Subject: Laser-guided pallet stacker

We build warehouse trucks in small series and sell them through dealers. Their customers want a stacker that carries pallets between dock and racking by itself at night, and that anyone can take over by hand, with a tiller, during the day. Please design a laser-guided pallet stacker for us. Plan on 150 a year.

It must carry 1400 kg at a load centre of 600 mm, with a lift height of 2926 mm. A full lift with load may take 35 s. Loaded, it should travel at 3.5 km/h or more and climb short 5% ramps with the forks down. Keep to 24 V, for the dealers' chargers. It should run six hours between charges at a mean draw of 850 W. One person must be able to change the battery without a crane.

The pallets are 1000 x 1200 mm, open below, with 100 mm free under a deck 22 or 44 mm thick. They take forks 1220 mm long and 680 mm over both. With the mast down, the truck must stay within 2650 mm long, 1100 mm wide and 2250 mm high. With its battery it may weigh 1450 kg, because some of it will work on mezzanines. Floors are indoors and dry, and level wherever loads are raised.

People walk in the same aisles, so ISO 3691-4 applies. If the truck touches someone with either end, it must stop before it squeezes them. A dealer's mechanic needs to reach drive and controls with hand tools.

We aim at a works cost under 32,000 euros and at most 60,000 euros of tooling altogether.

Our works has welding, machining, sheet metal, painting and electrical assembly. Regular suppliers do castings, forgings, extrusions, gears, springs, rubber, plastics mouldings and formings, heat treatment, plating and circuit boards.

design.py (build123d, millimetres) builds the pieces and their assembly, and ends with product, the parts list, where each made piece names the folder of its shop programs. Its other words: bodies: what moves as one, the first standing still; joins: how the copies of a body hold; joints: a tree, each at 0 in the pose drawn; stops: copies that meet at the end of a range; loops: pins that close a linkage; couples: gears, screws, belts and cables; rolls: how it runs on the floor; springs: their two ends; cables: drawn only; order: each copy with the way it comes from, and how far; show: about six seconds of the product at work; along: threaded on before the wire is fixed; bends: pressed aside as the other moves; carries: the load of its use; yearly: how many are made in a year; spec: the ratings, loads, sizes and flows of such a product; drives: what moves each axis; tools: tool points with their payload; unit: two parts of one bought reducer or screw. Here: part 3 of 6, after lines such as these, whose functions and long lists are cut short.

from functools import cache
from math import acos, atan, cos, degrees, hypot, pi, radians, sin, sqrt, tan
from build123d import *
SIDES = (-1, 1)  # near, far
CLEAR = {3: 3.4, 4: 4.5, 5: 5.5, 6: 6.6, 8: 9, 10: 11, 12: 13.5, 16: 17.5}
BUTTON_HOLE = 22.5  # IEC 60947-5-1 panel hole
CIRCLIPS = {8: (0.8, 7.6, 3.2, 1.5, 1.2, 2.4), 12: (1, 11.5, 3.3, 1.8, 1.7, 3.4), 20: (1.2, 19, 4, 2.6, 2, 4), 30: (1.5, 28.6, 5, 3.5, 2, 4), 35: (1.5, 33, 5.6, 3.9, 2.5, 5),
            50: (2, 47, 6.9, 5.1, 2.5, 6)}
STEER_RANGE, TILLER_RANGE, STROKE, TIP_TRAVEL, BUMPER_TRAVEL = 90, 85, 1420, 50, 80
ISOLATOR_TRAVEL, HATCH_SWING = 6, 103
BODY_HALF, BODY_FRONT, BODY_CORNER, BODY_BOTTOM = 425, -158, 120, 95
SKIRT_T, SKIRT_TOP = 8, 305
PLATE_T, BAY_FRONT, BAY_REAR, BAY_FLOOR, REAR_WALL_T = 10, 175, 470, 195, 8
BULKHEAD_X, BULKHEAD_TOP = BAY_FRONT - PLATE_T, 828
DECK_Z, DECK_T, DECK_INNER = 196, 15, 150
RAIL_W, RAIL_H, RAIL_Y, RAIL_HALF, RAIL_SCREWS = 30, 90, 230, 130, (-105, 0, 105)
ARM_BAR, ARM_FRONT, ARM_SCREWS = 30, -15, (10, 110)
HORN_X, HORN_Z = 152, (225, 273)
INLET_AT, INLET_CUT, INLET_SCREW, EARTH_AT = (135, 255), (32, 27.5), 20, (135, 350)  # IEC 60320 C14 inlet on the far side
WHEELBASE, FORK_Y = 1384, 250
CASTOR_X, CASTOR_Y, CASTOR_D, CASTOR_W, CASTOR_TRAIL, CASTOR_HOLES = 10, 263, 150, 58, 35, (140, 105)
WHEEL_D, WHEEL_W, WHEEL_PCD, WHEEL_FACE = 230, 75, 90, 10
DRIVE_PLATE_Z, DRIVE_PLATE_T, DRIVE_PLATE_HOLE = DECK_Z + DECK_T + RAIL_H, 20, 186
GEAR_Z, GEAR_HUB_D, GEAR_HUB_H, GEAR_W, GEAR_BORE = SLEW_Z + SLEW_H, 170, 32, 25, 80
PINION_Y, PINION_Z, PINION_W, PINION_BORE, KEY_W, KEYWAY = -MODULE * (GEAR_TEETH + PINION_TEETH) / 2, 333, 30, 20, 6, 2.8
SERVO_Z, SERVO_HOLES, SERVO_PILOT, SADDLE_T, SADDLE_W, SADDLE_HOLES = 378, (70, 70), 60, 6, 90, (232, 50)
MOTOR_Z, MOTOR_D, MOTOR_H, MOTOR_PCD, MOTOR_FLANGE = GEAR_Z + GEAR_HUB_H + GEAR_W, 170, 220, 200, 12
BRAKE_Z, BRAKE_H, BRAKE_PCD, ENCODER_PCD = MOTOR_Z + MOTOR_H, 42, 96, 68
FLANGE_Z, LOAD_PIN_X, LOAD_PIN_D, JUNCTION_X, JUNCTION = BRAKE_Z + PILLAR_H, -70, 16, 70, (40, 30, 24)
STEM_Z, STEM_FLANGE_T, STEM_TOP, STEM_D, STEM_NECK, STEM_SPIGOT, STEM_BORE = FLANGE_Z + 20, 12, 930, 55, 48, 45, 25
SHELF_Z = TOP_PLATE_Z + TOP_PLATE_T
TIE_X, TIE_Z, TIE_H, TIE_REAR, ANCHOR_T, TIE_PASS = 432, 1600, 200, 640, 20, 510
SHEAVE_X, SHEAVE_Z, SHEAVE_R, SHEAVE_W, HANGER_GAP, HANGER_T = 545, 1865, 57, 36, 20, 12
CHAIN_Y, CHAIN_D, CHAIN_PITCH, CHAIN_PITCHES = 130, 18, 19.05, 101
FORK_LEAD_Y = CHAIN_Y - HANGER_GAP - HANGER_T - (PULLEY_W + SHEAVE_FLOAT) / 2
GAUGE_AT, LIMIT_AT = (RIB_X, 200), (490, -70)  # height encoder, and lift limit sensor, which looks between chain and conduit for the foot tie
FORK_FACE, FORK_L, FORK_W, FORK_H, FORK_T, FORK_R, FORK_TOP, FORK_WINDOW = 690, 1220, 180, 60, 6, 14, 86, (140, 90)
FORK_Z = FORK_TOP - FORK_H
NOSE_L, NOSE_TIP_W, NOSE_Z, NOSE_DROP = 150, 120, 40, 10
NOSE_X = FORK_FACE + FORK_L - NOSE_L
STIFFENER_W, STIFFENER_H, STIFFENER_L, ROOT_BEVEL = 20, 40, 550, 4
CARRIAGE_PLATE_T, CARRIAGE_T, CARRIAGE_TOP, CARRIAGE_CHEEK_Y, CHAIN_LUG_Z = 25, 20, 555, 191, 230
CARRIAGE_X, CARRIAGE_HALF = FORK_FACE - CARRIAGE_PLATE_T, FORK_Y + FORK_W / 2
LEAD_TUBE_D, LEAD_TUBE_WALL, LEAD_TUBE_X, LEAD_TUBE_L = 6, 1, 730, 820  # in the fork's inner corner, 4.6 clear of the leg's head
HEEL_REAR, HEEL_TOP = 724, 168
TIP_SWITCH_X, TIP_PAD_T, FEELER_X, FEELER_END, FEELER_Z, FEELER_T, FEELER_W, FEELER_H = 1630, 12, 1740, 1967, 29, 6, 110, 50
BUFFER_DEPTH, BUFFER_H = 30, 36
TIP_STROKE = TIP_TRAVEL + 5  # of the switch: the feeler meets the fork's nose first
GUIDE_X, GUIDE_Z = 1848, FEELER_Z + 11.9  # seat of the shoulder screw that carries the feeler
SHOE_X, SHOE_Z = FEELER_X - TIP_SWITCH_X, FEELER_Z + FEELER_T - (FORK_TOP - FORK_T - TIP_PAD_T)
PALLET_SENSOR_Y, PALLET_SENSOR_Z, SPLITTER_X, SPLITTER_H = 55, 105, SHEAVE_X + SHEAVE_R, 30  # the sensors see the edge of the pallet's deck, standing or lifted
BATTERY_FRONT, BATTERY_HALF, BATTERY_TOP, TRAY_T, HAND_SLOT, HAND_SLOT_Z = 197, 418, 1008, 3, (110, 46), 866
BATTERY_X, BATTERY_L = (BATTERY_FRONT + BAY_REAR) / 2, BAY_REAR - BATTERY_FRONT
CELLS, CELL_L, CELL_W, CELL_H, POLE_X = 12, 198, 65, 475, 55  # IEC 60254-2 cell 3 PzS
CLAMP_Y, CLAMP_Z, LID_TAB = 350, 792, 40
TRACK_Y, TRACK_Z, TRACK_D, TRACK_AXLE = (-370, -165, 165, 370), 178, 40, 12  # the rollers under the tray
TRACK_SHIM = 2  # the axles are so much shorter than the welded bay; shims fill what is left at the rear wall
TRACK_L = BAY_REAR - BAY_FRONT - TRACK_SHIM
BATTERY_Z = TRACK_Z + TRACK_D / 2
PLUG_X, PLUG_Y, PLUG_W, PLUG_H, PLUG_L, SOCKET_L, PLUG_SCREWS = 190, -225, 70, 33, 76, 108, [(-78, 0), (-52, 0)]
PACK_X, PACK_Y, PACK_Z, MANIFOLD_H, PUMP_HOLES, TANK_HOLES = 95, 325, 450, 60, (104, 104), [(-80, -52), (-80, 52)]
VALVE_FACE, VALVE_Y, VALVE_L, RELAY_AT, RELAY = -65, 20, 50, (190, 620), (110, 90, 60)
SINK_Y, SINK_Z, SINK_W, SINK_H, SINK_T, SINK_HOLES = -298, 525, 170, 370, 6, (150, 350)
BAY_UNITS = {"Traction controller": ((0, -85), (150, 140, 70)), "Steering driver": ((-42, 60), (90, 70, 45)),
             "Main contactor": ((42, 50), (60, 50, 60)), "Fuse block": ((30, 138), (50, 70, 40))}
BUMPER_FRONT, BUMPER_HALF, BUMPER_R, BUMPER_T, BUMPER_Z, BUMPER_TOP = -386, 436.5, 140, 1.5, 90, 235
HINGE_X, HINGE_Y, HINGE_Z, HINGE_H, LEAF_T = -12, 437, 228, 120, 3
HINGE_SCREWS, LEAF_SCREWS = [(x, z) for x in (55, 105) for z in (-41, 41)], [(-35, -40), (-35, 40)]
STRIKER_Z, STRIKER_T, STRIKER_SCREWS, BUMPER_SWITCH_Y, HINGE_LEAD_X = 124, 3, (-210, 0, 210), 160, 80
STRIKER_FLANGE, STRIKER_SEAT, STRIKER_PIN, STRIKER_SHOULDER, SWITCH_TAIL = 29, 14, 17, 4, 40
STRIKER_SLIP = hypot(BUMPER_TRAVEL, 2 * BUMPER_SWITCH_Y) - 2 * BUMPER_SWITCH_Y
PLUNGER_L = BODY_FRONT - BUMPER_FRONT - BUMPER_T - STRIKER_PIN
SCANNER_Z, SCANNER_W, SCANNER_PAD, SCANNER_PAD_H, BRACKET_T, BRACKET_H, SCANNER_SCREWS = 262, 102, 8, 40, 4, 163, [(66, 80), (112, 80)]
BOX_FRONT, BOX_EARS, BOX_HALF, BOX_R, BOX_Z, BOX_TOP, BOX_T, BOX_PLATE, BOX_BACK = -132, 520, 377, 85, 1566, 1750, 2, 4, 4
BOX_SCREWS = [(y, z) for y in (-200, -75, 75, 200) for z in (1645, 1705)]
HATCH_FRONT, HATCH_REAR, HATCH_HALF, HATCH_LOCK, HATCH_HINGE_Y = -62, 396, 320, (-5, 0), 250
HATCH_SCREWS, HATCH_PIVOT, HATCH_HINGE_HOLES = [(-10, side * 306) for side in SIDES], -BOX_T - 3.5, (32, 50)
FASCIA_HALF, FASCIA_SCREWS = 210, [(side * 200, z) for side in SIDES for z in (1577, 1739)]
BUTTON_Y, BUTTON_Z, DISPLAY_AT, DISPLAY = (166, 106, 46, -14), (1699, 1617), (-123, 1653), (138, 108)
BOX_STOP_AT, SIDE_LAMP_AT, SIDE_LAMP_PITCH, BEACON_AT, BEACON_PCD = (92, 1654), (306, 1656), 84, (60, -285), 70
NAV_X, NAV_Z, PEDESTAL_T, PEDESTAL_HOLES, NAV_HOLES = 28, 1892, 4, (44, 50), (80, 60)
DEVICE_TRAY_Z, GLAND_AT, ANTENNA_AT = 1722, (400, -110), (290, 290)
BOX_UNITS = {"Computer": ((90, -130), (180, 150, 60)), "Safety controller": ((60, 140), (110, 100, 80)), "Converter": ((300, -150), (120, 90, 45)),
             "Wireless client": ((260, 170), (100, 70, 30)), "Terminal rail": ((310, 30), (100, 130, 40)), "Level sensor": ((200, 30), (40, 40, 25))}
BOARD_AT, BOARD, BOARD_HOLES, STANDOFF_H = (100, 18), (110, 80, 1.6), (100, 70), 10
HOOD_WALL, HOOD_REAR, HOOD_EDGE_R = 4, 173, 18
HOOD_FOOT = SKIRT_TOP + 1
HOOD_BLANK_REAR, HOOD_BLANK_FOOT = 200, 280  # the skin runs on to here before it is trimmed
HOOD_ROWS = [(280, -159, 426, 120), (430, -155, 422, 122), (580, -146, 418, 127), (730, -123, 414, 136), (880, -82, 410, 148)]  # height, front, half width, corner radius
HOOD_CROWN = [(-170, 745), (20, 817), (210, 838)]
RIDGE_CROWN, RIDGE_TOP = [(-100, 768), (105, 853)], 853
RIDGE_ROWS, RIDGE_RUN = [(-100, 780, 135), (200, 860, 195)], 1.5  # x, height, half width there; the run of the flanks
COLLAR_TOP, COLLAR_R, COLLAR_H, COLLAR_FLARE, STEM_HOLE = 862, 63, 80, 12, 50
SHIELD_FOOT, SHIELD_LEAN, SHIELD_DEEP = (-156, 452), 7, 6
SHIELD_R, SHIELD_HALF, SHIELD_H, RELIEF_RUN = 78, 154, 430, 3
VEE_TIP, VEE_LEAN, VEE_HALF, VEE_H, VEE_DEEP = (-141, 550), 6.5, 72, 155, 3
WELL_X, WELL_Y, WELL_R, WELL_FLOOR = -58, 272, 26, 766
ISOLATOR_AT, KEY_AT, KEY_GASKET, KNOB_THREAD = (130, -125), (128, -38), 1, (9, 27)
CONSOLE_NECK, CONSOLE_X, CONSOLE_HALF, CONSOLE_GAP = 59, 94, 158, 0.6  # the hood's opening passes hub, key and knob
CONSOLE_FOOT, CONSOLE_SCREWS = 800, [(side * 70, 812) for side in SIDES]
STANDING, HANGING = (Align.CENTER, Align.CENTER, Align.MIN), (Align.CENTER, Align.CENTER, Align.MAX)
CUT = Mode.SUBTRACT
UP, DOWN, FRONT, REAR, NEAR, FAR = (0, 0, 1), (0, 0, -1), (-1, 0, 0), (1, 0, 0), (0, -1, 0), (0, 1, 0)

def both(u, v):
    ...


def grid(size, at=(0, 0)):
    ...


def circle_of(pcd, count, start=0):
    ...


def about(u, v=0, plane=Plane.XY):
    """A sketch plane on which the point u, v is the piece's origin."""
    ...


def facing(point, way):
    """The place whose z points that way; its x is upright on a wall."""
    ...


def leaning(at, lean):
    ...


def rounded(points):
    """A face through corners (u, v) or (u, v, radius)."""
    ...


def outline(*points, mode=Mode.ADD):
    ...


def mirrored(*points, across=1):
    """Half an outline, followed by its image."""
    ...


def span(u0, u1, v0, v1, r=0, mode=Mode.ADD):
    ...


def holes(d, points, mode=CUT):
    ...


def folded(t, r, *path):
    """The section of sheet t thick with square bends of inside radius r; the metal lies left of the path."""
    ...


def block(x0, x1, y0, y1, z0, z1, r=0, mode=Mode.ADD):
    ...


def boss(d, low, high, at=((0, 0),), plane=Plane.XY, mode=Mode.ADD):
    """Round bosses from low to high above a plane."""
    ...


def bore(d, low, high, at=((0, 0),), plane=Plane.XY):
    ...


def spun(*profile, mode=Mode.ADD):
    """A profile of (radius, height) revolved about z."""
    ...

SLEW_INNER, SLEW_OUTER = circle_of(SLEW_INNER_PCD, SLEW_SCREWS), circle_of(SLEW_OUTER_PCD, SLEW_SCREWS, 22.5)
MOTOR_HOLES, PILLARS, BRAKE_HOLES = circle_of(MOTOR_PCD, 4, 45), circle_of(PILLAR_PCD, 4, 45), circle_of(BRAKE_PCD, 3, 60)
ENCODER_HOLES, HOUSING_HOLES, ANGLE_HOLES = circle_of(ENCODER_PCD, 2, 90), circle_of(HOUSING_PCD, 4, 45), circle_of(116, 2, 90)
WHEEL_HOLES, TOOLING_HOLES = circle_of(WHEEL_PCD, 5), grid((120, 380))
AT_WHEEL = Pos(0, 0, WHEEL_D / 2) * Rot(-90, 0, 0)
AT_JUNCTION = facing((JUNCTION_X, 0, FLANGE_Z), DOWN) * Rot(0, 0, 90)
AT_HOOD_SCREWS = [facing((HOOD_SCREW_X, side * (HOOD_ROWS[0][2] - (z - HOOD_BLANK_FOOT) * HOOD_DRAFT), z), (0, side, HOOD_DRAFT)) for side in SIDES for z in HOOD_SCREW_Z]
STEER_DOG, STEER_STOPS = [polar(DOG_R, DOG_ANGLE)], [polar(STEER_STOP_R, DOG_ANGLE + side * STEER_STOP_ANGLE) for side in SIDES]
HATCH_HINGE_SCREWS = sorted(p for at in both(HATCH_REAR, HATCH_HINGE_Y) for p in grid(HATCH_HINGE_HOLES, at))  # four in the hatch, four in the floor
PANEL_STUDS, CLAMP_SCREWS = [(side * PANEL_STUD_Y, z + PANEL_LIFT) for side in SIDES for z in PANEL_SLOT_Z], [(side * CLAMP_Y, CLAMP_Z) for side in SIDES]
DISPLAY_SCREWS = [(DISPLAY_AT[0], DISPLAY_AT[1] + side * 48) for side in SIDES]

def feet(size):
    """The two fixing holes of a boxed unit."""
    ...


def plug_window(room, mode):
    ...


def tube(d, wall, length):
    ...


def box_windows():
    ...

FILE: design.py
def make_chain_lug():
    back, out = CARRIAGE_X - SHEAVE_X - SHEAVE_R, CARRIAGE_CHEEK_Y - CARRIAGE_T - CHAIN_Y
    with BuildPart() as lug:
        with BuildSketch():
            outline((-28, out), (-28, -60, 15), (back, -60), (back, out))
            holes(CLEAR[16], [(0, 0)])
            holes(12, [(0, FORK_LEAD_Y - CHAIN_Y)])
        extrude(amount=ANCHOR_T / 2, both=True)
    return lug.part


def fork_channel():
    with BuildPart() as channel:
        with BuildSketch(Plane.YZ):
            folded(FORK_T, FORK_R, *mirrored((FORK_W / 2, 0), (FORK_W / 2, FORK_H), across=0))
        extrude(amount=FORK_L - NOSE_L)
        with BuildSketch():
            with Locations((WHEELBASE - FORK_FACE, 0)):
                RectangleRounded(*FORK_WINDOW, 8)
        extrude(amount=FORK_H, mode=CUT)
        with BuildSketch(Plane.XZ):
            outline((FORK_L - NOSE_L - 120, 0), (FORK_L - NOSE_L, 0), (FORK_L - NOSE_L, NOSE_Z - FORK_Z))
        extrude(amount=FORK_W, both=True, mode=CUT)
    return channel.part


def make_fork():
    """With its stiffeners the root has 36.8 cm3: 106 MPa at the heel's end under the rated load. The bevelled flange is welded through and sealed from below."""
    with BuildPart() as fork:
        add(fork_channel())
        with BuildSketch(Plane.XZ):
            outline((0, FORK_H - ROOT_BEVEL), (ROOT_BEVEL, FORK_H), (0, FORK_H))
        extrude(amount=FORK_W, both=True, mode=CUT)
    return fork.part


def nose_body(inset):
    """All that lies within the nose's outer or inner skin; the flanks have 2 degrees of draft."""
    height = FORK_TOP - NOSE_Z
    with BuildPart() as body:
        for z in (0, height):
            less = inset + (z - height / 2) * tan(radians(2))
            with BuildSketch(Plane.XY.offset(z)):
                outline(*mirrored((0, FORK_W / 2 - less), (NOSE_L - less, NOSE_TIP_W / 2 - less, 42 - less)))
        loft(ruled=True)
        split(bisect_by=Plane((0, 0, height - inset), z_dir=(NOSE_DROP, 0, NOSE_L)), keep=Keep.BOTTOM)
        fillet([e for e in body.faces().sort_by(Axis.Z)[-1].edges() if e.center().X > 1], FORK_R + FORK_T - inset)
        if inset:
            with Locations((GUIDE_X - NOSE_X, 0, GUIDE_Z - NOSE_Z)):
                Cone(7, 8, height, align=STANDING, mode=CUT)  # boss for the feeler's guide
            fillet(body.faces().filter_by(GeomType.PLANE).sort_by(Axis.Z)[-1].inner_wires()[0].edges(), 3)
    return body.part


def make_fork_nose():
    with BuildPart() as nose:
        add(nose_body(0))
        add(nose_body(FORK_T + 1), mode=CUT)
        bore(6, 0, GUIDE_Z - NOSE_Z + 16, [(GUIDE_X - NOSE_X, 0)])
    return nose.part


def make_fork_stiffener():
    with BuildPart() as bar:
        Box(STIFFENER_L, STIFFENER_W, STIFFENER_H)
    return bar.part


def make_lead_tube():
    return tube(LEAD_TUBE_D, LEAD_TUBE_WALL, LEAD_TUBE_L)


def heel_plate(front, corner):
    with BuildPart() as heel:
        with BuildSketch(about(front, FORK_Z, Plane.XZ)):
            outline((front, FORK_Z), (HEEL_REAR, FORK_Z, 4), (HEEL_REAR, HEEL_TOP - 22, corner), (front, HEEL_TOP))
        extrude(amount=CARRIAGE_T / 2, both=True)
    return heel.part


def make_fork_heel():
    return heel_plate(CARRIAGE_X, 55)


def make_fork_gusset():
    return heel_plate(FORK_FACE, 40)  # on the fork's inner side


def make_tip_pad():
    with BuildPart() as pad:
        with BuildSketch():
            RectangleRounded(90, 70, 6)
            holes(5, [(-24, -14), (24, 14)])
        extrude(amount=TIP_PAD_T)
    return pad.part


def make_tip_switch():
    with BuildPart() as unit:
        block(-TIP_STROKE, 35, -21, 21, -26, 0, 3)
        block(20, 35, -6.1, 6.1, -20.1, -7.9, mode=CUT)
        block(14 - TIP_STROKE, 20, -8.1, 8.1, -22.1, -5.9, mode=CUT)
        bore(CLEAR[5], -26, 0, [(-24, -14), (24, 14)])
    return unit.part


def make_tip_plunger():
    with BuildPart() as plunger:
        block(14, 20, -8, 8, -22, -6)
        block(20, SHOE_X, -6, 6, -20, -8)
        block(SHOE_X - 16, SHOE_X + 16, -10, 10, SHOE_Z, -8)
        bore(4, SHOE_Z, SHOE_Z + 10, [(SHOE_X - 9, 0), (SHOE_X + 9, 0)])
    return plunger.part


def make_tip_feeler():
    end, guide = FEELER_END - FEELER_X, GUIDE_X - FEELER_X
    with BuildPart() as feeler:
        with BuildSketch(Plane.XZ):
            folded(FEELER_T, FEELER_T, (-18, 0), (end, 0), (end, FEELER_H))
        extrude(amount=FEELER_W / 2, both=True)
        with BuildSketch():
            outline(*mirrored((-18, 16), (guide, 35, 60), (end - 52, 22), (end - 34, FEELER_W / 2), (end, FEELER_W / 2)))
            holes(CLEAR[4], [(-9, 0), (9, 0)])
            with Locations((guide + TIP_TRAVEL / 2, 0)):
                SlotCenterToCenter(TIP_TRAVEL + 4, CLEAR[8], mode=CUT)
        extrude(amount=FEELER_H, mode=Mode.INTERSECT)
    return feeler.part


def make_feeler_buffer():
    with BuildPart() as buffer:
        with BuildSketch():
            with BuildLine():
                ThreePointArc((10, -FEELER_W / 2), (BUFFER_DEPTH, 0), (10, FEELER_W / 2))
                Polyline(*mirrored((10, FEELER_W / 2), (0, FEELER_W / 2)))
            make_face()
        extrude(amount=BUFFER_H, dir=DOWN)
    return buffer.part


def make_lead_splitter():
    with BuildPart() as splitter:
        spun((0, -SPLITTER_H), (7, -SPLITTER_H, 1), (7, 0), (6, 0), (6, SPLITTER_H, 1), (0, SPLITTER_H))
    return splitter.part


def make_pallet_sensor():
    with BuildPart() as sensor:
        with BuildSketch():
            RegularPolygon(12, 6, major_radius=False)
        extrude(amount=5)
        boss(18, -18, 22)
    return sensor.part


# ---------------------------------------------------------------- battery, power pack and controls


def make_battery_wall():
    """One long side and one end of the tray."""
    x, y = BATTERY_L / 2, BATTERY_HALF
    with BuildPart() as wall:
        with BuildSketch():
            folded(TRAY_T, 3, (-x, y - TRAY_T), (-x, -y), (x, -y))
        extrude(amount=BATTERY_TOP - BATTERY_Z)
        block(-LID_TAB / 2, LID_TAB / 2, -y, TRAY_T - y, 0, BATTERY_TOP - BATTERY_Z + 4)  # locates the lid
        with BuildSketch(Plane.XZ.offset(y)):
            with Locations((0, HAND_SLOT_Z - BATTERY_Z)):
                SlotOverall(*HAND_SLOT)
        extrude(amount=-TRAY_T, mode=CUT)
        with BuildSketch(about(0, BATTERY_Z, Plane.YZ.offset(-x))):
            plug_window(10, Mode.ADD)
            holes(12, CLAMP_SCREWS, Mode.ADD)  # two star knobs draw the tray against the chassis' rear wall
        extrude(amount=TRAY_T, mode=CUT)
    return wall.part


def make_battery_bottom():
    x, y = BATTERY_L / 2 - TRAY_T, BATTERY_HALF - TRAY_T
    with BuildPart() as plate:
        block(-x, x, -y, y, 0, TRAY_T, 4)
    return plate.part


def make_battery_partition():
    """Holds the row of cells against the tray's rear wall."""
    half = CELLS * CELL_W / 2 + 1 + TRAY_T
    with BuildPart() as partition:
        with BuildSketch():
            folded(TRAY_T, 3, *mirrored((CELL_L / 2 + 1, half), (-CELL_L / 2 - 1 - TRAY_T, half)))
        extrude(amount=CELL_H - 75)
    return partition.part


def make_battery_lid():
    with BuildPart() as lid:
        with BuildSketch(Plane.XZ):
            folded(BOX_T, 2, *mirrored((BATTERY_L / 2 + 4, -18), (BATTERY_L / 2 + 4, BOX_T), across=0))
        extrude(amount=BATTERY_HALF, both=True)
        with BuildSketch():
            with Locations(*both(0, BATTERY_HALF)):
                Rectangle(LID_TAB + 4, 2 * TRAY_T + 2)
        extrude(amount=BOX_T, mode=CUT)
    return lid.part


def make_track_axle():
    r = TRACK_AXLE / 2
    with BuildPart() as axle:
        spun((0, 0), (r - 1, 0), (r, 1), (r, TRACK_L - 1), (r - 1, TRACK_L), (0, TRACK_L))
        for low in (24, TRACK_L - 32):
            boss(24, low, low + 10)  # the bearings
        for low in (0, TRACK_L - 15):
            bore(6, low, low + 15)
    return axle.part


def make_track_shim():
    with BuildPart() as shim:
        with BuildSketch():
            span(-22, 3, -10, 10, 2)
            with Locations((5, 0)):
                SlotCenterToCenter(10, CLEAR[6], mode=CUT)
        extrude(amount=TRACK_SHIM)
    return shim.part


def make_track_roller():
    """Its flange guides the tray's foot."""
    r, a, flange = TRACK_D / 2, TRACK_AXLE / 2 + 0.5, BATTERY_FRONT - BAY_FRONT - 1
    with BuildPart() as roller:
        spun((a, flange - 5), (r + 6, flange - 5), (r + 6, flange, 1), (r, flange), (r, TRACK_L - 13, 2), (a, TRACK_L - 13))
        for low in (24, TRACK_L - 32):
            bore(24.1, low - 0.1, low + 10.1)
    return roller.part


def make_battery_knob():
    with BuildPart() as knob:  # DIN 6336 star knob 50, M10 x 20
        with BuildSketch(Plane.XY.offset(17)) as star:
            Circle(25)
            holes(15, circle_of(56, 7))
            fillet(star.vertices(), 3)
        extrude(amount=17)
        boss(18, 0, 17)
        boss(10, -20, 0)
    return knob.part


def make_cell():
    with BuildPart() as cell:
        block(-CELL_L / 2, CELL_L / 2, -CELL_W / 2, CELL_W / 2, 0, CELL_H, 5)
        boss(24, CELL_H, CELL_H + 22, [(side * POLE_X, 0) for side in SIDES])
        boss(36, CELL_H, CELL_H + 28)  # filler cap
    return cell.part


def make_pack_manifold():
    back = BULKHEAD_X - PACK_X
    with BuildPart() as manifold:
        block(VALVE_FACE, back, -62, 62, 0, MANIFOLD_H, 4)
        boss(36, VALVE_FACE - VALVE_L, VALVE_FACE, [(VALVE_Y, MANIFOLD_H / 2)], Plane.YZ)  # proportional lowering valve
        bore(20, VALVE_FACE, VALVE_FACE + 30, [(-VALVE_Y, MANIFOLD_H / 2)], Plane.YZ)  # cavity of the blocking valve
        boss(20, 62, 87, [(-30, MANIFOLD_H / 2)], Plane.XZ)  # relief valve
        block(-30, 30, -35, 35, -70, 0, 10)  # gear pump
        boss(96, -12, 0)
        block(-90, -55, -62, 62, 0, 6, 6)
        bore(CLEAR[6], 0, 6, TANK_HOLES)
        bore(6, MANIFOLD_H - 16, MANIFOLD_H, grid(PUMP_HOLES))
        bore(10, back - 20, back, [(side * 41, MANIFOLD_H / 2) for side in SIDES], Plane.YZ)
    return manifold.part


def make_blocking_valve():
    """Lies in series with the lowering valve; its spring shuts it when the coil has no current."""
    with BuildPart() as valve:
        with BuildSketch():
            RegularPolygon(12, 6, major_radius=False)
        extrude(amount=8)
        spun((0, -28), (7, -28), (8, -27), (8, -12), (10, -12), (10, 8), (18, 8), (18, VALVE_L, 2), (0, VALVE_L))
    return valve.part


def make_pack_motor():
    with BuildPart() as motor:
        spun((0, MANIFOLD_H), (60, MANIFOLD_H), (60, 255, 10), (0, 255))
        block(-100, -50, -25, 25, 150, 215, 6)  # start contactor
        block(-61, 61, -61, 61, MANIFOLD_H, MANIFOLD_H + 8, 8)
        bore(CLEAR[6], MANIFOLD_H, MANIFOLD_H + 8, grid(PUMP_HOLES))
    return motor.part


def make_pack_tank():
    with BuildPart() as tank:
        block(-205, 60, -163, 72, -112, 0, 35)  # holds 5 l, of which the cylinders draw 3.6
        block(-202, 57, -160, 69, -109, -3, 32, CUT)
        boss(104, -12, 0)
        boss(16, -14, 0, TANK_HOLES)
        bore(96, -12, 0)
        bore(6, -12, 0, TANK_HOLES)
        boss(36, 0, 10, [(-145, -20)])  # filler and breather
    return tank.part


def make_hose_tee():
    with BuildPart() as tee:
        block(-15, 32, -25, 25, 0, 10, 3)
        block(-15, 14, -25, 25, 0, 75, 3)
        bore(CLEAR[6], 0, 10, both(22, 16))
    return tee.part


def make_slack_switch():
    """The empty carriage makes 17 bar in the cylinders, the inner mast alone 6: under 11 the chains are slack."""
    with BuildPart() as switch:
        boss(19, 14, 38, [(0, 58)], Plane.YZ)
    return switch.part


def make_heat_sink_plate():
    with BuildPart() as plate:
        with BuildSketch():
            RectangleRounded(SINK_W, SINK_H, 6)
            holes(CLEAR[6], grid(SINK_HOLES))
            holes(4, [(u, v + along) for (u, v), size in BAY_UNITS.values() for along, _ in feet(size)])
        extrude(amount=-SINK_T)
    return plate.part


def boxed_unit(size, ribs=0):
    """A bought electrical unit on its foot plate; ribs are its cooling fins or its terminals."""
    length, width, height = size
    with BuildPart() as unit:
        block(-length / 2 - 13, length / 2 + 13, -15, 15, 0, 3, 4)
        block(-length / 2, length / 2, -width / 2, width / 2, 0, height, 5)
        if ribs:
            with Locations((0, 0, height)):
                with GridLocations(1, (width - 12) / ribs, 1, ribs):
                    Box(length - 24, (width - 12) / ribs / 2, 12, mode=CUT)
        bore(CLEAR[4], 0, 3, feet(size))
    return unit.part


def make_isolator():
    with BuildPart() as switch:
        block(-14, 14, -49, 49, 0, 4, 5)
        block(-26, 26, -34, 34, 0, 62, 6)
        bore(8.1, 40, 62)
        bore(14.1, 34 - ISOLATOR_TRAVEL, 40)
        bore(CLEAR[5], 0, 4, both(0, 42))
    return switch.part

def make_isolator_rod():
    with BuildPart() as rod:
        boss(14, 34, 40)
        boss(8, 40, RIDGE_TOP - SHELF_Z + KNOB_THREAD[1])
    return rod.part


def make_isolator_knob():
    foot, floor = KNOB_THREAD
    with BuildPart() as knob:
        spun((4, foot), (16, foot), (16, 21), (27, 23, 1.5), (27, 35, 6), (0, 39), (0, floor), (4, floor))
    return knob.part


def make_battery_socket():
    with BuildPart() as half:
        block(-SOCKET_L, 0, -PLUG_W / 2, PLUG_W / 2, 0, PLUG_H, 3)
        block(PLUG_L - SOCKET_L, 0, 3.9 - PLUG_W / 2, PLUG_W / 2 - 3.9, 3.9, PLUG_H - 3.9, mode=CUT)
        bore(CLEAR[6], 0, PLUG_H, PLUG_SCREWS)
    return half.part


def make_battery_plug():
    """It is pulled by its handle from under the battery's lid, and stays in the tray with its leads."""
    with BuildPart() as half:
        with BuildSketch(Plane.XZ):
            span(24, 134, PLUG_H - 4, PLUG_H + 50, 12)
            span(34, 124, PLUG_H + 6, PLUG_H + 38, 8, CUT)
        extrude(amount=8, both=True)
        block(0, PLUG_L, -PLUG_W / 2, PLUG_W / 2, 0, PLUG_H, 3)
        block(PLUG_L - SOCKET_L, 0, 4 - PLUG_W / 2, PLUG_W / 2 - 4, 4, PLUG_H - 4)
    return half.part


def make_mains_inlet():
    across, along = (size / 2 - 0.2 for size in INLET_CUT)
    with BuildPart() as inlet:
        block(-25, 25, -18, 18, 0, 3, 10)
        block(-along, along, -across, across, -24, 0, 2.3)
        block(-12.3, 12.3, -3.3, 13.3, -13.5, 3, 2, CUT)
        with Locations((-7, 3, -14), (7, 3, -14), (0, 7, -14)):
            Box(2, 4, 15.5, align=STANDING)
        bore(CLEAR[3], 0, 3, [(side * INLET_SCREW, 0) for side in SIDES])
    return inlet.part


def make_horn():
    pitch = HORN_Z[1] - HORN_Z[0]
    with BuildPart() as horn:
        block(-10, pitch + 10, -10, 10, 0, 10, 3)
        boss(62, -10, 10, [(pitch / 2, 42)], Plane.XZ)
        block(pitch / 2 - 8, pitch / 2 + 8, -8, 8, 10, 14)
        bore(8, 0, 10, [(0, 0), (pitch, 0)])
    return horn.part


# ---------------------------------------------------------------- bumper and safety scanner


def make_bumper_band():
    end, low, high = HINGE_X - 12, HINGE_Z - HINGE_H / 2, HINGE_Z + HINGE_H / 2
    with BuildPart() as band:
        with BuildSketch():
            folded(BUMPER_T, BUMPER_R, *mirrored((end, BUMPER_HALF), (BUMPER_FRONT, BUMPER_HALF)))
        extrude(amount=high - BUMPER_Z)
        with BuildSketch(about(0, BUMPER_Z, Plane.XZ)):
            outline((BUMPER_FRONT, BUMPER_Z), (-72, BUMPER_Z, 12), (-72, low - 4, 5), (end, low - 4), (end, high), (-82, high, 20), (-92, BUMPER_TOP, 20), (BUMPER_FRONT, BUMPER_TOP))
            with Locations(*[(HINGE_X + x, HINGE_Z + z) for x, z in LEAF_SCREWS]):
                SlotOverall(7, CLEAR[5], mode=CUT)  # the plastic may expand
        extrude(amount=BUMPER_HALF, both=True, mode=Mode.INTERSECT)
        bore(CLEAR[6], BUMPER_FRONT, BODY_FRONT, [(y, STRIKER_Z - BUMPER_Z) for y in STRIKER_SCREWS], Plane.YZ)
    return band.part


def make_striker_strip():
    """Its flange turns on the near plunger's pin and slides on the far one's, so that each plunger goes in by itself, with no couple on its guide."""
    half, top = BUMPER_HALF - BUMPER_T - BUMPER_R, STRIKER_SEAT + STRIKER_T
    with BuildPart() as strip:
        with BuildSketch(Plane.XZ):
            folded(STRIKER_T, STRIKER_T, (STRIKER_FLANGE, top), (0, top), (0, -15))
        extrude(amount=half, both=True)
        bore(CLEAR[6], 0, STRIKER_T, [(y, 0) for y in STRIKER_SCREWS], Plane.YZ)
        with BuildSketch(Plane.XY.offset(STRIKER_SEAT)):
            holes(8.5, [(STRIKER_PIN, -BUMPER_SWITCH_Y)], Mode.ADD)
            with Locations((STRIKER_PIN, BUMPER_SWITCH_Y + STRIKER_SLIP / 2)):
                SlotCenterToCenter(STRIKER_SLIP + 4, 8.5, rotation=90)
        extrude(amount=STRIKER_T, mode=CUT)
    return strip.part


def make_hinge_plate():
    wall, half = HINGE_Y - BODY_HALF, HINGE_H / 2
    with BuildPart() as leaf:
        block(8, 120, wall - LEAF_T, wall, -half, half)
        for low, high in ((-half, -12), (12, half)):
            boss(20, low, high)
            block(0, 18, 2, wall, low, high)
        boss(8, -half, half)
        boss(13, -wall - SKIRT_T - 1, -wall, [(HINGE_LEAD_X, 0)], Plane.XZ)  # cable outlet
        bore(CLEAR[8], -wall, 0, HINGE_SCREWS, Plane.XZ)
    return leaf.part


def make_hinge_leaf():
    face = HINGE_Y - BUMPER_HALF + BUMPER_T
    with BuildPart() as leaf:
        block(-55, -12, face, face + 2 * LEAF_T, -HINGE_H / 2 + 4, HINGE_H / 2 - 4)
        block(-13, 0, face, face + LEAF_T, -11.8, 11.8)
        boss(17, -11.8, 11.8)
        bore(8.1, -12, 12)
        bore(5, -10, 0, LEAF_SCREWS, Plane.XZ)
    return leaf.part


def make_bumper_switch():
    """Its tail passes through the skirt, which gives the plunger a guide as long as its travel."""
    floor, nose = 4 - SWITCH_TAIL, PLUNGER_L - BUMPER_TRAVEL - 8.5
    with BuildPart() as unit:
        block(-22, 28, -42, 42, 0, 4, 4)
        block(-20, 28, -22, 22, 0, 44, 4)
        boss(22, -SWITCH_TAIL, nose)
        bore(12.1, floor, nose)
        bore(16.1, floor, floor + BUMPER_TRAVEL + 6)
        bore(CLEAR[6], 0, 4, both(0, 32))
    return unit.part


def make_bumper_plunger():
    collar, head = 4 - SWITCH_TAIL + BUMPER_TRAVEL, [(0, PLUNGER_L)]
    with BuildPart() as plunger:
        boss(16, collar, collar + 6)
        boss(12, collar, PLUNGER_L)
        boss(14, -8, STRIKER_SEAT, head, Plane.YZ)
        bore(6, STRIKER_SEAT - 12, STRIKER_SEAT, head, Plane.YZ)
    return plunger.part


def scanner_cheek_outline():
    outline((SCANNER_PAD, 0), (142, 0, 5), (142, 52), (122, 52), (122, 90, 3), (56, 90, 3), (56, BRACKET_H), (SCANNER_PAD, BRACKET_H))
    holes(CLEAR[5], SCANNER_SCREWS)


def make_scanner_cheek():
    with BuildPart() as cheek:
        with BuildSketch(Plane.XZ):
            scanner_cheek_outline()
        extrude(amount=BRACKET_T)
    return cheek.part


def make_scanner_bracket():
    half = SCANNER_W / 2 + BRACKET_T
    with BuildPart() as bracket:
        with BuildSketch():
            folded(BRACKET_T, 5, (142, half), (SCANNER_PAD, half), (SCANNER_PAD, BRACKET_T - half))
        extrude(amount=BRACKET_H)
        with BuildSketch(Plane.XZ):
            scanner_cheek_outline()
        extrude(amount=half, both=True, mode=Mode.INTERSECT)
        bore(CLEAR[8], 0, 20, [(side * 32, 20) for side in SIDES], Plane.YZ)
        bore(12, 0, 20, [(0, 20)], Plane.YZ)
    return bracket.part


def make_scanner_roof():
    half = SCANNER_W / 2 + BRACKET_T
    with BuildPart() as roof:
        with BuildSketch():
            outline(*mirrored((48, half), (SCANNER_PAD, half, 5 + BRACKET_T)))
        extrude(amount=BRACKET_T)
    return roof.part


def make_safety_scanner():
    half = SCANNER_W / 2
    with BuildPart() as scanner:
        with BuildSketch(Plane.XY.offset(8)):
            outline(*mirrored((44, half, 4), (148, half, 24)))
        extrude(amount=90)
        for low, high in ((-half, 10 - half), (half - 10, half)):
            bore(5, low, high, SCANNER_SCREWS, Plane.XZ)
    return scanner.part


def make_scanner_optics():
    with BuildPart() as optics:
        spun((0, 0), (33, 0), (43, 38), (47, 40), (47, 56, 5), (0, 58))
    return optics.part


# ---------------------------------------------------------------- control box


def box_plan(inset, rear):
    outline(*mirrored((rear, BOX_HALF - inset), (BOX_FRONT + inset, BOX_HALF - inset, BOX_R - inset)))


def make_box_wall():
    side_wall, front_wall = about(0, BOX_Z, Plane.XZ), about(0, BOX_Z, Plane.YZ.offset(BOX_FRONT))
    with BuildPart() as wall:
        with BuildSketch():
            folded(BOX_T, BOX_R - BOX_T, *mirrored((BOX_EARS, BOX_HALF), (BOX_FRONT, BOX_HALF)))
        extrude(amount=BOX_TOP - BOX_Z)
        with BuildSketch(front_wall):
            span(-190, 190, BOX_Z + 22, BOX_TOP - 22, 6)
            holes(6, FASCIA_SCREWS, Mode.ADD)  # these and the side lamps' holes centre DIN 929 weld nuts
        extrude(amount=BOX_T, mode=CUT)
        bore(BUTTON_HOLE, -BOX_HALF, BOX_HALF, [BOX_STOP_AT], side_wall)
        bore(12, -BOX_HALF, BOX_HALF, [SIDE_LAMP_AT], side_wall)
        bore(6, -BOX_HALF, BOX_HALF, [(SIDE_LAMP_AT[0], SIDE_LAMP_AT[1] + side * SIDE_LAMP_PITCH / 2) for side in SIDES], side_wall)
    return wall.part


def make_box_roof():
    with BuildPart() as roof:
        with BuildSketch():
            box_plan(0, TIE_X)
            holes(4, grid(PEDESTAL_HOLES, (NAV_X, 0)))
            holes(20, [BEACON_AT])
            holes(16, [GLAND_AT, ANTENNA_AT])
            with Locations(BEACON_AT):
                holes(CLEAR[5], circle_of(BEACON_PCD, 3))
        extrude(amount=BOX_PLATE)
    return roof.part


def make_box_floor():
    with BuildPart() as floor:
        with BuildSketch():
            box_plan(BOX_T, TIE_X - BOX_BACK)
            span(HATCH_FRONT + 20, HATCH_REAR, 28 - HATCH_HALF, HATCH_HALF - 28, 12, CUT)
            holes(4, HATCH_SCREWS + HATCH_HINGE_SCREWS[4:])
        extrude(amount=BOX_PLATE)
    return floor.part


def make_box_back():
    with BuildPart() as back:
        block(0, BOX_BACK, BOX_T - BOX_HALF, BOX_HALF - BOX_T, 0, BOX_TOP - BOX_Z)
        with BuildSketch(about(0, BOX_Z, Plane.YZ)):
            box_windows()
            holes(CLEAR[8], BOX_SCREWS, Mode.ADD)
            holes(12, [(LIMIT_AT[1], TIE_Z - 18)], Mode.ADD)
        extrude(amount=BOX_BACK, mode=CUT)
    return back.part


def make_device_tray():
    with BuildPart() as tray:
        with BuildSketch(Plane.YZ.offset(-25)):
            folded(BOX_PLATE, 3, *mirrored((-225, BOX_TOP - DEVICE_TRAY_Z), (-225, 0), across=0))
        extrude(amount=405)
        bore(4, 0, BOX_PLATE, [(x + along, y) for (x, y), size in BOX_UNITS.values() for along, _ in feet(size)])
        bore(3, 0, BOX_PLATE, grid(BOARD_HOLES, BOARD_AT))
    return tray.part


def make_hatch():
    with BuildPart() as hatch:
        with BuildSketch():
            span(HATCH_FRONT, HATCH_REAR, -HATCH_HALF, HATCH_HALF, 5)
            holes(CLEAR[4], HATCH_SCREWS)
            holes(BUTTON_HOLE, [HATCH_LOCK])
            holes(6, HATCH_HINGE_SCREWS[:4])
        extrude(amount=-BOX_T)
    return hatch.part


def make_hatch_hinge():
    pivot = [(0, HATCH_PIVOT)]
    with BuildPart() as hinge:
        block(4, 24, -40, 40, -BOX_T - 2, 0)
        for low, high in ((-40, -20), (20, 40)):
            block(1, 4, low, high, -BOX_T - 2, 0)
            boss(7, low, high, pivot, Plane.XZ)
        boss(4, -40, 40, pivot, Plane.XZ)
        bore(CLEAR[4], -10, 0, grid(HATCH_HINGE_HOLES))
    return hinge.part


def make_hatch_leaf():
    pivot = [(0, HATCH_PIVOT)]
    with BuildPart() as leaf:
        block(-24, -4, -40, 40, -BOX_T - 2, -BOX_T)
        block(-4, 0, -19.9, 19.9, -BOX_T - 2, -BOX_T)
        boss(7, -19.9, 19.9, pivot, Plane.XZ)
        bore(4.05, -20, 20, pivot, Plane.XZ)
        bore(CLEAR[4], -10, 0, grid(HATCH_HINGE_HOLES))
    return leaf.part


def make_fascia():
    y, z = DISPLAY_AT
    with BuildPart() as fascia:
        with BuildSketch(about(0, BOX_Z, Plane.YZ)):
            span(-FASCIA_HALF, FASCIA_HALF, BOX_Z, BOX_TOP, 3)
            span(y - 60, y + 60, z - 41, z + 41, 2, CUT)
            holes(BUTTON_HOLE, [(u, v) for u in BUTTON_Y for v in BUTTON_Z])
            holes(CLEAR[4], FASCIA_SCREWS + DISPLAY_SCREWS)
        extrude(amount=-BOX_T)
    return fascia.part


def make_pedestal():
    with BuildPart() as stand:
        with BuildSketch(Plane.YZ):
            folded(PEDESTAL_T, 4, (-54, NAV_Z - PEDESTAL_T - BOX_TOP - BOX_PLATE), (-54, 0), (-10, 0))
        extrude(amount=48, both=True)
        bore(CLEAR[4], 0, PEDESTAL_T, grid(PEDESTAL_HOLES))
    return stand.part


def make_pedestal_top():
    with BuildPart() as plate:
        with BuildSketch():
            RectangleRounded(140, 136, 16)
            holes(CLEAR[5], grid(NAV_HOLES))
            holes(12, grid(PEDESTAL_HOLES))  # the driver reaches the foot's screws through these
        extrude(amount=-PEDESTAL_T)
    return plate.part


def make_signal_board():
    with BuildPart() as board:
        with BuildSketch():
            Rectangle(*BOARD[:2])
            holes(3.2, grid(BOARD_HOLES))
        extrude(amount=BOARD[2])
    return board.part


def make_nav_base():
    with BuildPart() as base:
        block(-53, 53, -53, 53, 0, 18, 22)
        bore(5, 0, 10, grid(NAV_HOLES))
    return base.part


def make_nav_body():
    with BuildPart() as body:
        block(-53, 53, -53, 53, 18, 44, 26)
        spun((0, 44), (52, 44), (46, 58), (0, 58))
    return body.part


def make_nav_window():
    with BuildPart() as window:
        boss(68, 58, 108)
    return window.part


def make_nav_cap():
    with BuildPart() as cap:
        spun((0, 108), (45, 108), (45, 116, 4), (0, 116))
    return cap.part


def make_beacon():
    with BuildPart() as beacon:
        ribs = [p for z in range(46, 102, 8) for p in ((46, z), (47.5, z + 4))]
        spun((0, 0), (51, 0), (51, 38), (47, 42), *ribs, (46, 102), (45, 114, 8), (0, 117))
        bore(5, 0, 10, circle_of(BEACON_PCD, 3))
    return beacon.part


def make_antenna():
    with BuildPart() as antenna:
        spun((0, -12), (8, -12), (8, 0), (20, 0), (20, 10), (15, 14), (13, 80, 8), (0, 80))
    return antenna.part


def make_side_lamp():
    screws = [(side * SIDE_LAMP_PITCH / 2, 0) for side in SIDES]
    with BuildPart() as lamp:
        block(-56, 56, -30, 30, 0, 22, 12)
        fillet(lamp.edges().group_by(Axis.Z)[-1], 8)
        bore(CLEAR[4], 0, 22, screws)
        bore(9, 12, 22, screws)
    return lamp.part


def make_display():
    width, height = DISPLAY
    with BuildPart() as display:
        block(-height / 2, height / 2, -width / 2, width / 2, 0, 7, 4)
        block(-32, 32, -52, 52, 6, 7, mode=CUT)
        block(-40.5, 40.5, -59.5, 59.5, -32, 0, 3)
        bore(4, 0, 5.5, [(side * 48, 0) for side in SIDES])
    return display.part


def panel_barrel(depth=42):
    """The bezel and threaded barrel of a 22 mm panel device."""
    spun((0, -depth), (9.5, -depth), (9.5, -14), (11, -14), (11, 0), (15, 0), (15, 9, 2), (0, 9))


def make_button_body():
    with BuildPart() as body:
        panel_barrel()
    return body.part


def make_button_cap():
    with BuildPart() as cap:
        spun((0, 9), (12, 9), (12, 15, 2), (0, 15))
    return cap.part


def make_selector_knob():
    with BuildPart() as knob:
        boss(24, 9, 13)
        block(-12, 12, -4, 4, 13, 26, 3)
    return knob.part


def make_pilot_lamp():
    with BuildPart() as lamp:
        panel_barrel()
        spun((0, 9), (13, 9), (13, 18, 7), (0, 18))
    return lamp.part


def make_key():
    with BuildPart() as key:
        with BuildSketch(Plane.XZ):
            outline(*mirrored((5, 9), (5, 13), (15, 15, 2), (11, 36, 6), across=0))
            holes(5, [(0, 29)])
        extrude(amount=2.5, both=True)
    return key.part


def make_mushroom():
    with BuildPart() as head:
        spun((0, 9), (12, 9), (12, 20), (20, 25), (20, 37, 4), (0, 39))
    return head.part


def make_lock():
    with BuildPart() as lock:
        spun((5.05, -18), (11, -18), (11, 0), (14, 0), (12, 4), (8.05, 4), (8.05, -4), (5.05, -4))
    return lock.part


def make_lock_plug():
    with BuildPart() as plug:
        boss(16, -4, 4)
        boss(10, -18.1, -4)
        block(-3.5, 3.5, -3.5, 3.5, -21.1, -18.1)
        block(-5, 5, -1, 1, 0, 4, mode=CUT)
    return plug.part


def make_lock_cam():
    """Reaches 8 mm over the box's floor."""
    ledge = -BOX_T - BOX_PLATE - 0.1
    with BuildPart() as cam:
        with BuildSketch(Plane.XZ):
            folded(3, 2, (9, -18.1), (-19, -18.1), (-19, ledge), (-45, ledge))
        extrude(amount=9, both=True)
        block(-3.5, 3.5, -3.5, 3.5, -22, -18, mode=CUT)
    return cam.part


# ---------------------------------------------------------------- standard parts


@cache
def ring(inside, outside, height):
    return tube(outside, (outside - inside) / 2, height)


def circlip(shaft):
    t, groove, lug, back, eye, wide = CIRCLIPS[shaft]
    r = groove / 2
    with BuildPart() as clip:
        with BuildSketch():
            holes(groove + 1.6 * back, [(0, 0.2 * back)], Mode.ADD)
            span(-1.5 * wide, 1.5 * wide, -r - lug, -0.6 * r)
            Circle(r + lug, mode=Mode.INTERSECT)
            holes(groove, [(0, 0)])
            span(-wide / 2, wide / 2, -r - lug, 0, mode=CUT)
            holes(eye, [(side * wide, -sqrt((r + lug - eye) ** 2 - wide ** 2)) for side in SIDES])
        extrude(amount=t)
    return clip.part


def inner_ring(size):
    return ring(size[0], size[0] + 0.32 * (size[1] - size[0]), size[2])


def outer_ring(size):
    return ring(size[0] + 0.32 * (size[1] - size[0]) + 0.2, size[1], size[2])


@cache
def screw(standard, d, length):
    with BuildPart() as piece:
        shank = [(0, -length), (d / 2 - 0.5, -length), (d / 2, 0.5 - length), (d / 2, 0)]
        if standard == "ISO4762":
            head, top, key = {3: 5.5, 4: 7, 5: 8.5, 6: 10, 8: 13, 10: 16, 12: 18}[d], d, {3: 2.5, 4: 3, 5: 4, 6: 5, 8: 6, 10: 8, 12: 10}[d]
            spun(*shank, (head / 2, 0), (head / 2, 0.9 * d), (head / 2 - 0.1 * d, d), (0, d))
        elif standard == "ISO7380":
            head, top, key = {4: 7.6, 5: 9.5, 6: 10.5, 8: 14}[d], 0.55 * d, {4: 2.5, 5: 3, 6: 4, 8: 5}[d]
            spun(*shank, (head / 2, 0), (head / 2, 0.15 * d), (0.3 * head, top, 0.6 * d), (0, top))
        else:
            top, key = 0, d / 2
            spun(*shank, (0, 0))
        with BuildSketch(Plane.XY.offset(top)):
            RegularPolygon(key / 2, 6, major_radius=False)
        extrude(amount=-0.55 * (top or d), mode=CUT)
    return piece.part


def nut(d, flats, height, pilot=0):
    with BuildPart() as piece:
        with BuildSketch():
            RegularPolygon(flats / 2, 6, major_radius=False)
        extrude(amount=height)
        if pilot:
            boss(pilot - 0.06, -0.65, 0)
        bore(d, -1, height)
    return piece.part


def make_lock_nut():
    with BuildPart() as piece:  # ISO 7040 M6
        add(nut(6, 10, 5.2))
        spun((3, 5.2), (4.7, 5.2), (4, 7), (3, 7))
    return piece.part


def make_feeler_guide():
    with BuildPart() as guide:  # ISO 7379 shoulder screw 8 x 12
        spun((0, -11), (3, -11), (3, -2.6), (2.3, -2.6), (2.3, 0), (4, 0), (4, 12), (6.5, 12), (6.5, 17.5), (0, 17.5))
        with BuildSketch(Plane.XY.offset(17.5)):
            RegularPolygon(2, 6, major_radius=False)
        extrude(amount=-3.3, mode=CUT)
    return guide.part


def edge_guard(length, width, r, depth):
    """The rubber lining of a cable way, 0.2 larger than its opening."""
    with BuildPart() as guard:
        for out, low, high, mode in ((0.1, -depth, 0, Mode.ADD), (2.5, 0, 2, Mode.ADD), (-1.5, -depth, 2, CUT)):
            block(-length / 2 - out, length / 2 + out, -width / 2 - out, width / 2 + out, low, high, r + out, mode)
    return guard.part


def make_cable_bush():
    with BuildPart() as sleeve:
        spun((3, -6), (5.5, -6), (6.02, -5), (6.02, 0), (8, 0), (8, 2, 1), (3, 2))
    return sleeve.part


def make_cable_gland():
    with BuildPart() as gland:
        with BuildSketch():
            RegularPolygon(10, 6, major_radius=False)
        extrude(amount=5)
        spun((0, -8), (8, -8), (8, 0), (9, 0), (9, 16, 4), (0, 16))
        bore(6, -8, 16)
    return gland.part


def make_standoff():
    with BuildPart() as post:
        with BuildSketch():
            RegularPolygon(2.75, 6, major_radius=False)
        extrude(amount=-STANDOFF_H)
        boss(3, -STANDOFF_H - 6, -STANDOFF_H)
        bore(3, -7, 0)
    return post.part


# ---------------------------------------------------------------- hood


@cache
def hood_shoulders(inset):
    """The hood's plain body, inset from its outer skin."""
    with BuildPart() as body:
        for z, front, half, corner in HOOD_ROWS:
            lean = 1 + ((z - HOOD_BLANK_FOOT) / 3000) ** 2
            with BuildSketch(Plane.XY.offset(z)) as row:
                span(front + inset * lean, HOOD_BLANK_REAR, inset - half, half - inset)
                fillet(row.vertices().group_by(Axis.X)[0], corner - inset)
        loft()
        with BuildSketch(Plane.XZ):
            crown = Edge.make_three_point_arc(*HOOD_CROWN)
            with Locations(crown.arc_center):
                Circle(crown.radius - inset)
        extrude(amount=BODY_HALF + 20, both=True, mode=Mode.INTERSECT)
        top = body.faces().filter_by(GeomType.CYLINDER).sort_by(Axis.Z)[-1]
        fillet([e for e in top.edges() if e.center().X < HOOD_BLANK_REAR - 1], HOOD_EDGE_R - inset)
    return body.part


def hood_ridge(inset):
    """The raised band along the hood's top."""
    with BuildPart() as ridge:
        with BuildSketch(Plane.XZ):
            with BuildLine():
                TangentArc(*RIDGE_CROWN[::-1], tangent=(-1, 0))
                Polyline(RIDGE_CROWN[0], (RIDGE_CROWN[0][0], 740), (HOOD_BLANK_REAR + 10, 740), (HOOD_BLANK_REAR + 10, RIDGE_TOP), RIDGE_CROWN[1])
            make_face()
            if inset:
                offset(amount=-inset, kind=Kind.INTERSECTION)
        extrude(amount=BODY_HALF, both=True)
        for x, z, half in RIDGE_ROWS:
            half, run = half - inset * hypot(1, RIDGE_RUN), 50 * RIDGE_RUN
            with BuildSketch(Plane.YZ.offset(x)):
                outline(*mirrored((half + run, z - 50), (half - run, z + 50), across=0))
        loft(mode=Mode.INTERSECT)
        crown = [f for f in ridge.faces() if abs(f.normal_at().Y) < 0.01 and f.normal_at().Z > 0.5]
        fillet([e for f in crown for e in f.edges() if abs(e.center().Y) > 50], 30 - inset)
    return ridge.part


def hood_shield(inset):
    """The shield-shaped sinking in the hood's front, with its bevelled rim."""
    face = leaning(SHIELD_FOOT, SHIELD_LEAN)
    with BuildPart() as shield:
        for out in (14, -25 - inset):
            with BuildSketch(face.offset(out)):
                with BuildLine():
                    FilletPolyline((-SHIELD_HALF, SHIELD_H), (-SHIELD_R + 10, 0), (SHIELD_R - 10, 0), (SHIELD_HALF, SHIELD_H), radius=SHIELD_R)
                    Line((SHIELD_HALF, SHIELD_H), (-SHIELD_HALF, SHIELD_H))
                make_face()
                offset(amount=RELIEF_RUN * out + inset * hypot(1, RELIEF_RUN), kind=Kind.INTERSECTION)
        loft(ruled=True)
        add(Pos(SHIELD_DEEP, 0, SHIELD_DEEP / 2) * hood_shoulders(inset), mode=CUT)
    return shield.part


@cache
def hood_body(inset):
    """All that lies within the hood's outer skin (inset 0) or its inner skin (inset HOOD_WALL)."""
    with BuildPart() as body:
        add(hood_shoulders(inset))
        add(hood_shield(inset), mode=CUT)
        add(hood_ridge(inset))
        for out in (6, -VEE_DEEP - inset):  # the V is sunk, so that the hood leaves its tool
            with BuildSketch(leaning(VEE_TIP, VEE_LEAN).offset(out)):
                outline(*mirrored((15, 0), (VEE_HALF, VEE_H), (VEE_HALF, 2 * VEE_H), across=0))
                offset(amount=RELIEF_RUN * (out + 2) + inset * hypot(1, RELIEF_RUN), kind=Kind.INTERSECTION)
        loft(ruled=True, mode=CUT)
        with Locations((0, 0, COLLAR_TOP - inset)):
            Cone(COLLAR_R + COLLAR_FLARE - 0.86 * inset, COLLAR_R - 0.86 * inset, COLLAR_H, align=HANGING)
        fillet(body.edges().sort_by(Axis.Z)[-1], 8 - inset)
        collar = [f for f in body.faces().filter_by(GeomType.CONE) if f.center().Z > HOOD_CROWN[1][1]]
        fillet([e for f in collar for e in f.edges() if e.geom_type != GeomType.LINE and e.center().Z < RIDGE_TOP], 5 + inset)
        with Locations(*[(WELL_X, side * WELL_Y, WELL_FLOOR - inset) for side in SIDES]):
            Cone(WELL_R - 3 + 0.93 * inset, WELL_R + 3 + 0.93 * inset, 60, align=STANDING, mode=CUT)  # the sheet keeps its thickness in the wells
        wells = [f for f in body.faces().filter_by(GeomType.CONE) if abs(f.center().Y) > WELL_Y - 50]
        fillet([e for f in wells for e in f.edges() if e.geom_type == GeomType.BSPLINE], 11 - inset)
        floors = body.edges().filter_by(GeomType.CIRCLE).filter_by_position(Axis.Z, WELL_FLOOR - inset - 0.01, WELL_FLOOR - inset + 0.01)
        fillet(floors, 8 + inset)
    return body.part


def console_plan(inset):
    """The opening in the hood's top, open to the rear."""
    neck, step, half = CONSOLE_NECK - inset, CONSOLE_X + inset, CONSOLE_HALF - inset
    with BuildSketch() as plan:
        outline(*mirrored((0, -neck), (step, -neck, 12 + inset), (step, -half, 20 - inset), (HOOD_BLANK_REAR, -half)))
        Circle(neck)
    return plan.sketch


def make_hood():
    with BuildPart() as hood:
        add(hood_body(0))
        with Locations((HOOD_REAR, 0, HOOD_FOOT)):
            Box(400, 900, 600, align=(Align.MAX, Align.CENTER, Align.MIN), mode=Mode.INTERSECT)
        add(hood_body(HOOD_WALL), mode=CUT)
        extrude(Pos(0, 0, BULKHEAD_TOP) * console_plan(0), COLLAR_H, dir=UP, mode=CUT)
        bore(CLEAR[8], SHELF_Z - 1, WELL_FLOOR + 1, both(WELL_X, WELL_Y))
        with Locations(*AT_HOOD_SCREWS):
            Cylinder(CLEAR[6] / 2, 3 * HOOD_WALL, mode=CUT)
    return hood.part


def console_body(plan, inset, low):
    """The part of the hood's body that stands over a plan, ending in a round edge at the bulkhead."""
    with BuildPart() as body:
        extrude(Pos(0, 0, low) * plan, COLLAR_TOP + 10 - low, dir=UP)
        split(bisect_by=Plane.YZ.offset(BAY_FRONT + HOOD_WALL - inset), keep=Keep.BOTTOM)
        add(hood_body(inset), mode=Mode.INTERSECT)
        fillet(body.faces().sort_by(Axis.X)[-1].edges().sort_by(Axis.Z)[-1], 8 - inset)
    return body.part


def console_room(low):
    return console_body(rounded(mirrored((-COLLAR_R - 20, -CONSOLE_HALF - 10), (HOOD_BLANK_REAR, -CONSOLE_HALF - 10))), HOOD_WALL, low)


def make_console():
    """Stays on the truck with key and disconnect when the hood comes off. It lies on the stem's housing and is screwed to the bulkhead."""
    with BuildPart() as console:
        add(console_body(console_plan(CONSOLE_GAP), 0, CONSOLE_FOOT))
        add(console_room(CONSOLE_FOOT - 10), mode=CUT)
        bore(STEM_HOLE, RIDGE_TOP, COLLAR_TOP)
        bore(BUTTON_HOLE, RIDGE_TOP - 10, COLLAR_TOP, [ISOLATOR_AT, KEY_AT])
        bore(CLEAR[6], BAY_FRONT, BAY_FRONT + HOOD_WALL, CONSOLE_SCREWS, Plane.YZ)
    return console.part


# ---------------------------------------------------------------- screws: standard, thread, length and places


def on_top(points, z, way=UP):
    return [facing((x, y, z), way) for x, y in points]


def on_wall(points, x, way):
    return [facing((x, y, z), way) for y, z in points]


CAP, BUTTON, GRUB = "ISO4762", "ISO7380", "ISO4026"
SCREWS = {
    "Castor screw": (CAP, 10, 25, on_top([p for at in both(CASTOR_X, CASTOR_Y) for p in grid(CASTOR_HOLES, at)], DECK_Z - 12, DOWN)),
    "Wheel screw": (CAP, 10, 30, [AT_WHEEL * at for at in on_top(WHEEL_HOLES, WHEEL_FACE - 12, DOWN)]),
    "Slewing screw": (CAP, 8, 35, on_top(SLEW_OUTER, DRIVE_PLATE_Z + DRIVE_PLATE_T)),
    "Gear screw": (CAP, 8, 90, on_top(SLEW_INNER, MOTOR_Z - 10)),
    "Steering dog": (CAP, 8, 20, on_top(STEER_DOG, GEAR_Z + GEAR_HUB_H, DOWN)),
    "Steering stop": (CAP, 12, 20, on_top(STEER_STOPS, DRIVE_PLATE_Z + DRIVE_PLATE_T)),
    "Motor screw": (CAP, 8, 30, on_top(MOTOR_HOLES, MOTOR_Z + MOTOR_FLANGE)),
    "Brake screw": (CAP, 5, 50, on_top(BRAKE_HOLES, BRAKE_Z + BRAKE_H)),
    "Motor encoder screw": (CAP, 4, 10, on_top(ENCODER_HOLES, BRAKE_Z + BRAKE_H + 3)),
    "Stem screw": (CAP, 12, 120, on_top(PILLARS, FLANGE_Z + STEM_FLANGE_T)),
    "Junction screw": (CAP, 4, 10, [AT_JUNCTION * Pos(*p, 3) for p in feet(JUNCTION)]),
    "Pinion screw": (BUTTON, 6, 16, on_top([(0, PINION_Y)], PINION_Z - 2, DOWN)),
    "Servo screw": (CAP, 6, 16, on_top(grid(SERVO_HOLES, (0, PINION_Y)), SERVO_Z + 10)),
    "Saddle screw": (CAP, 8, 20, on_top(grid(SADDLE_HOLES, (0, PINION_Y)), DRIVE_PLATE_Z + DRIVE_PLATE_T + SADDLE_T)),
    "Drive plate screw": (CAP, 12, 40, on_top([p for x in RAIL_SCREWS for p in both(x, RAIL_Y)], DRIVE_PLATE_Z + DRIVE_PLATE_T)),
    "Top plate screw": (CAP, 10, 30, on_top([p for x in ARM_SCREWS for p in both(x, WELL_Y)], SHELF_Z)),
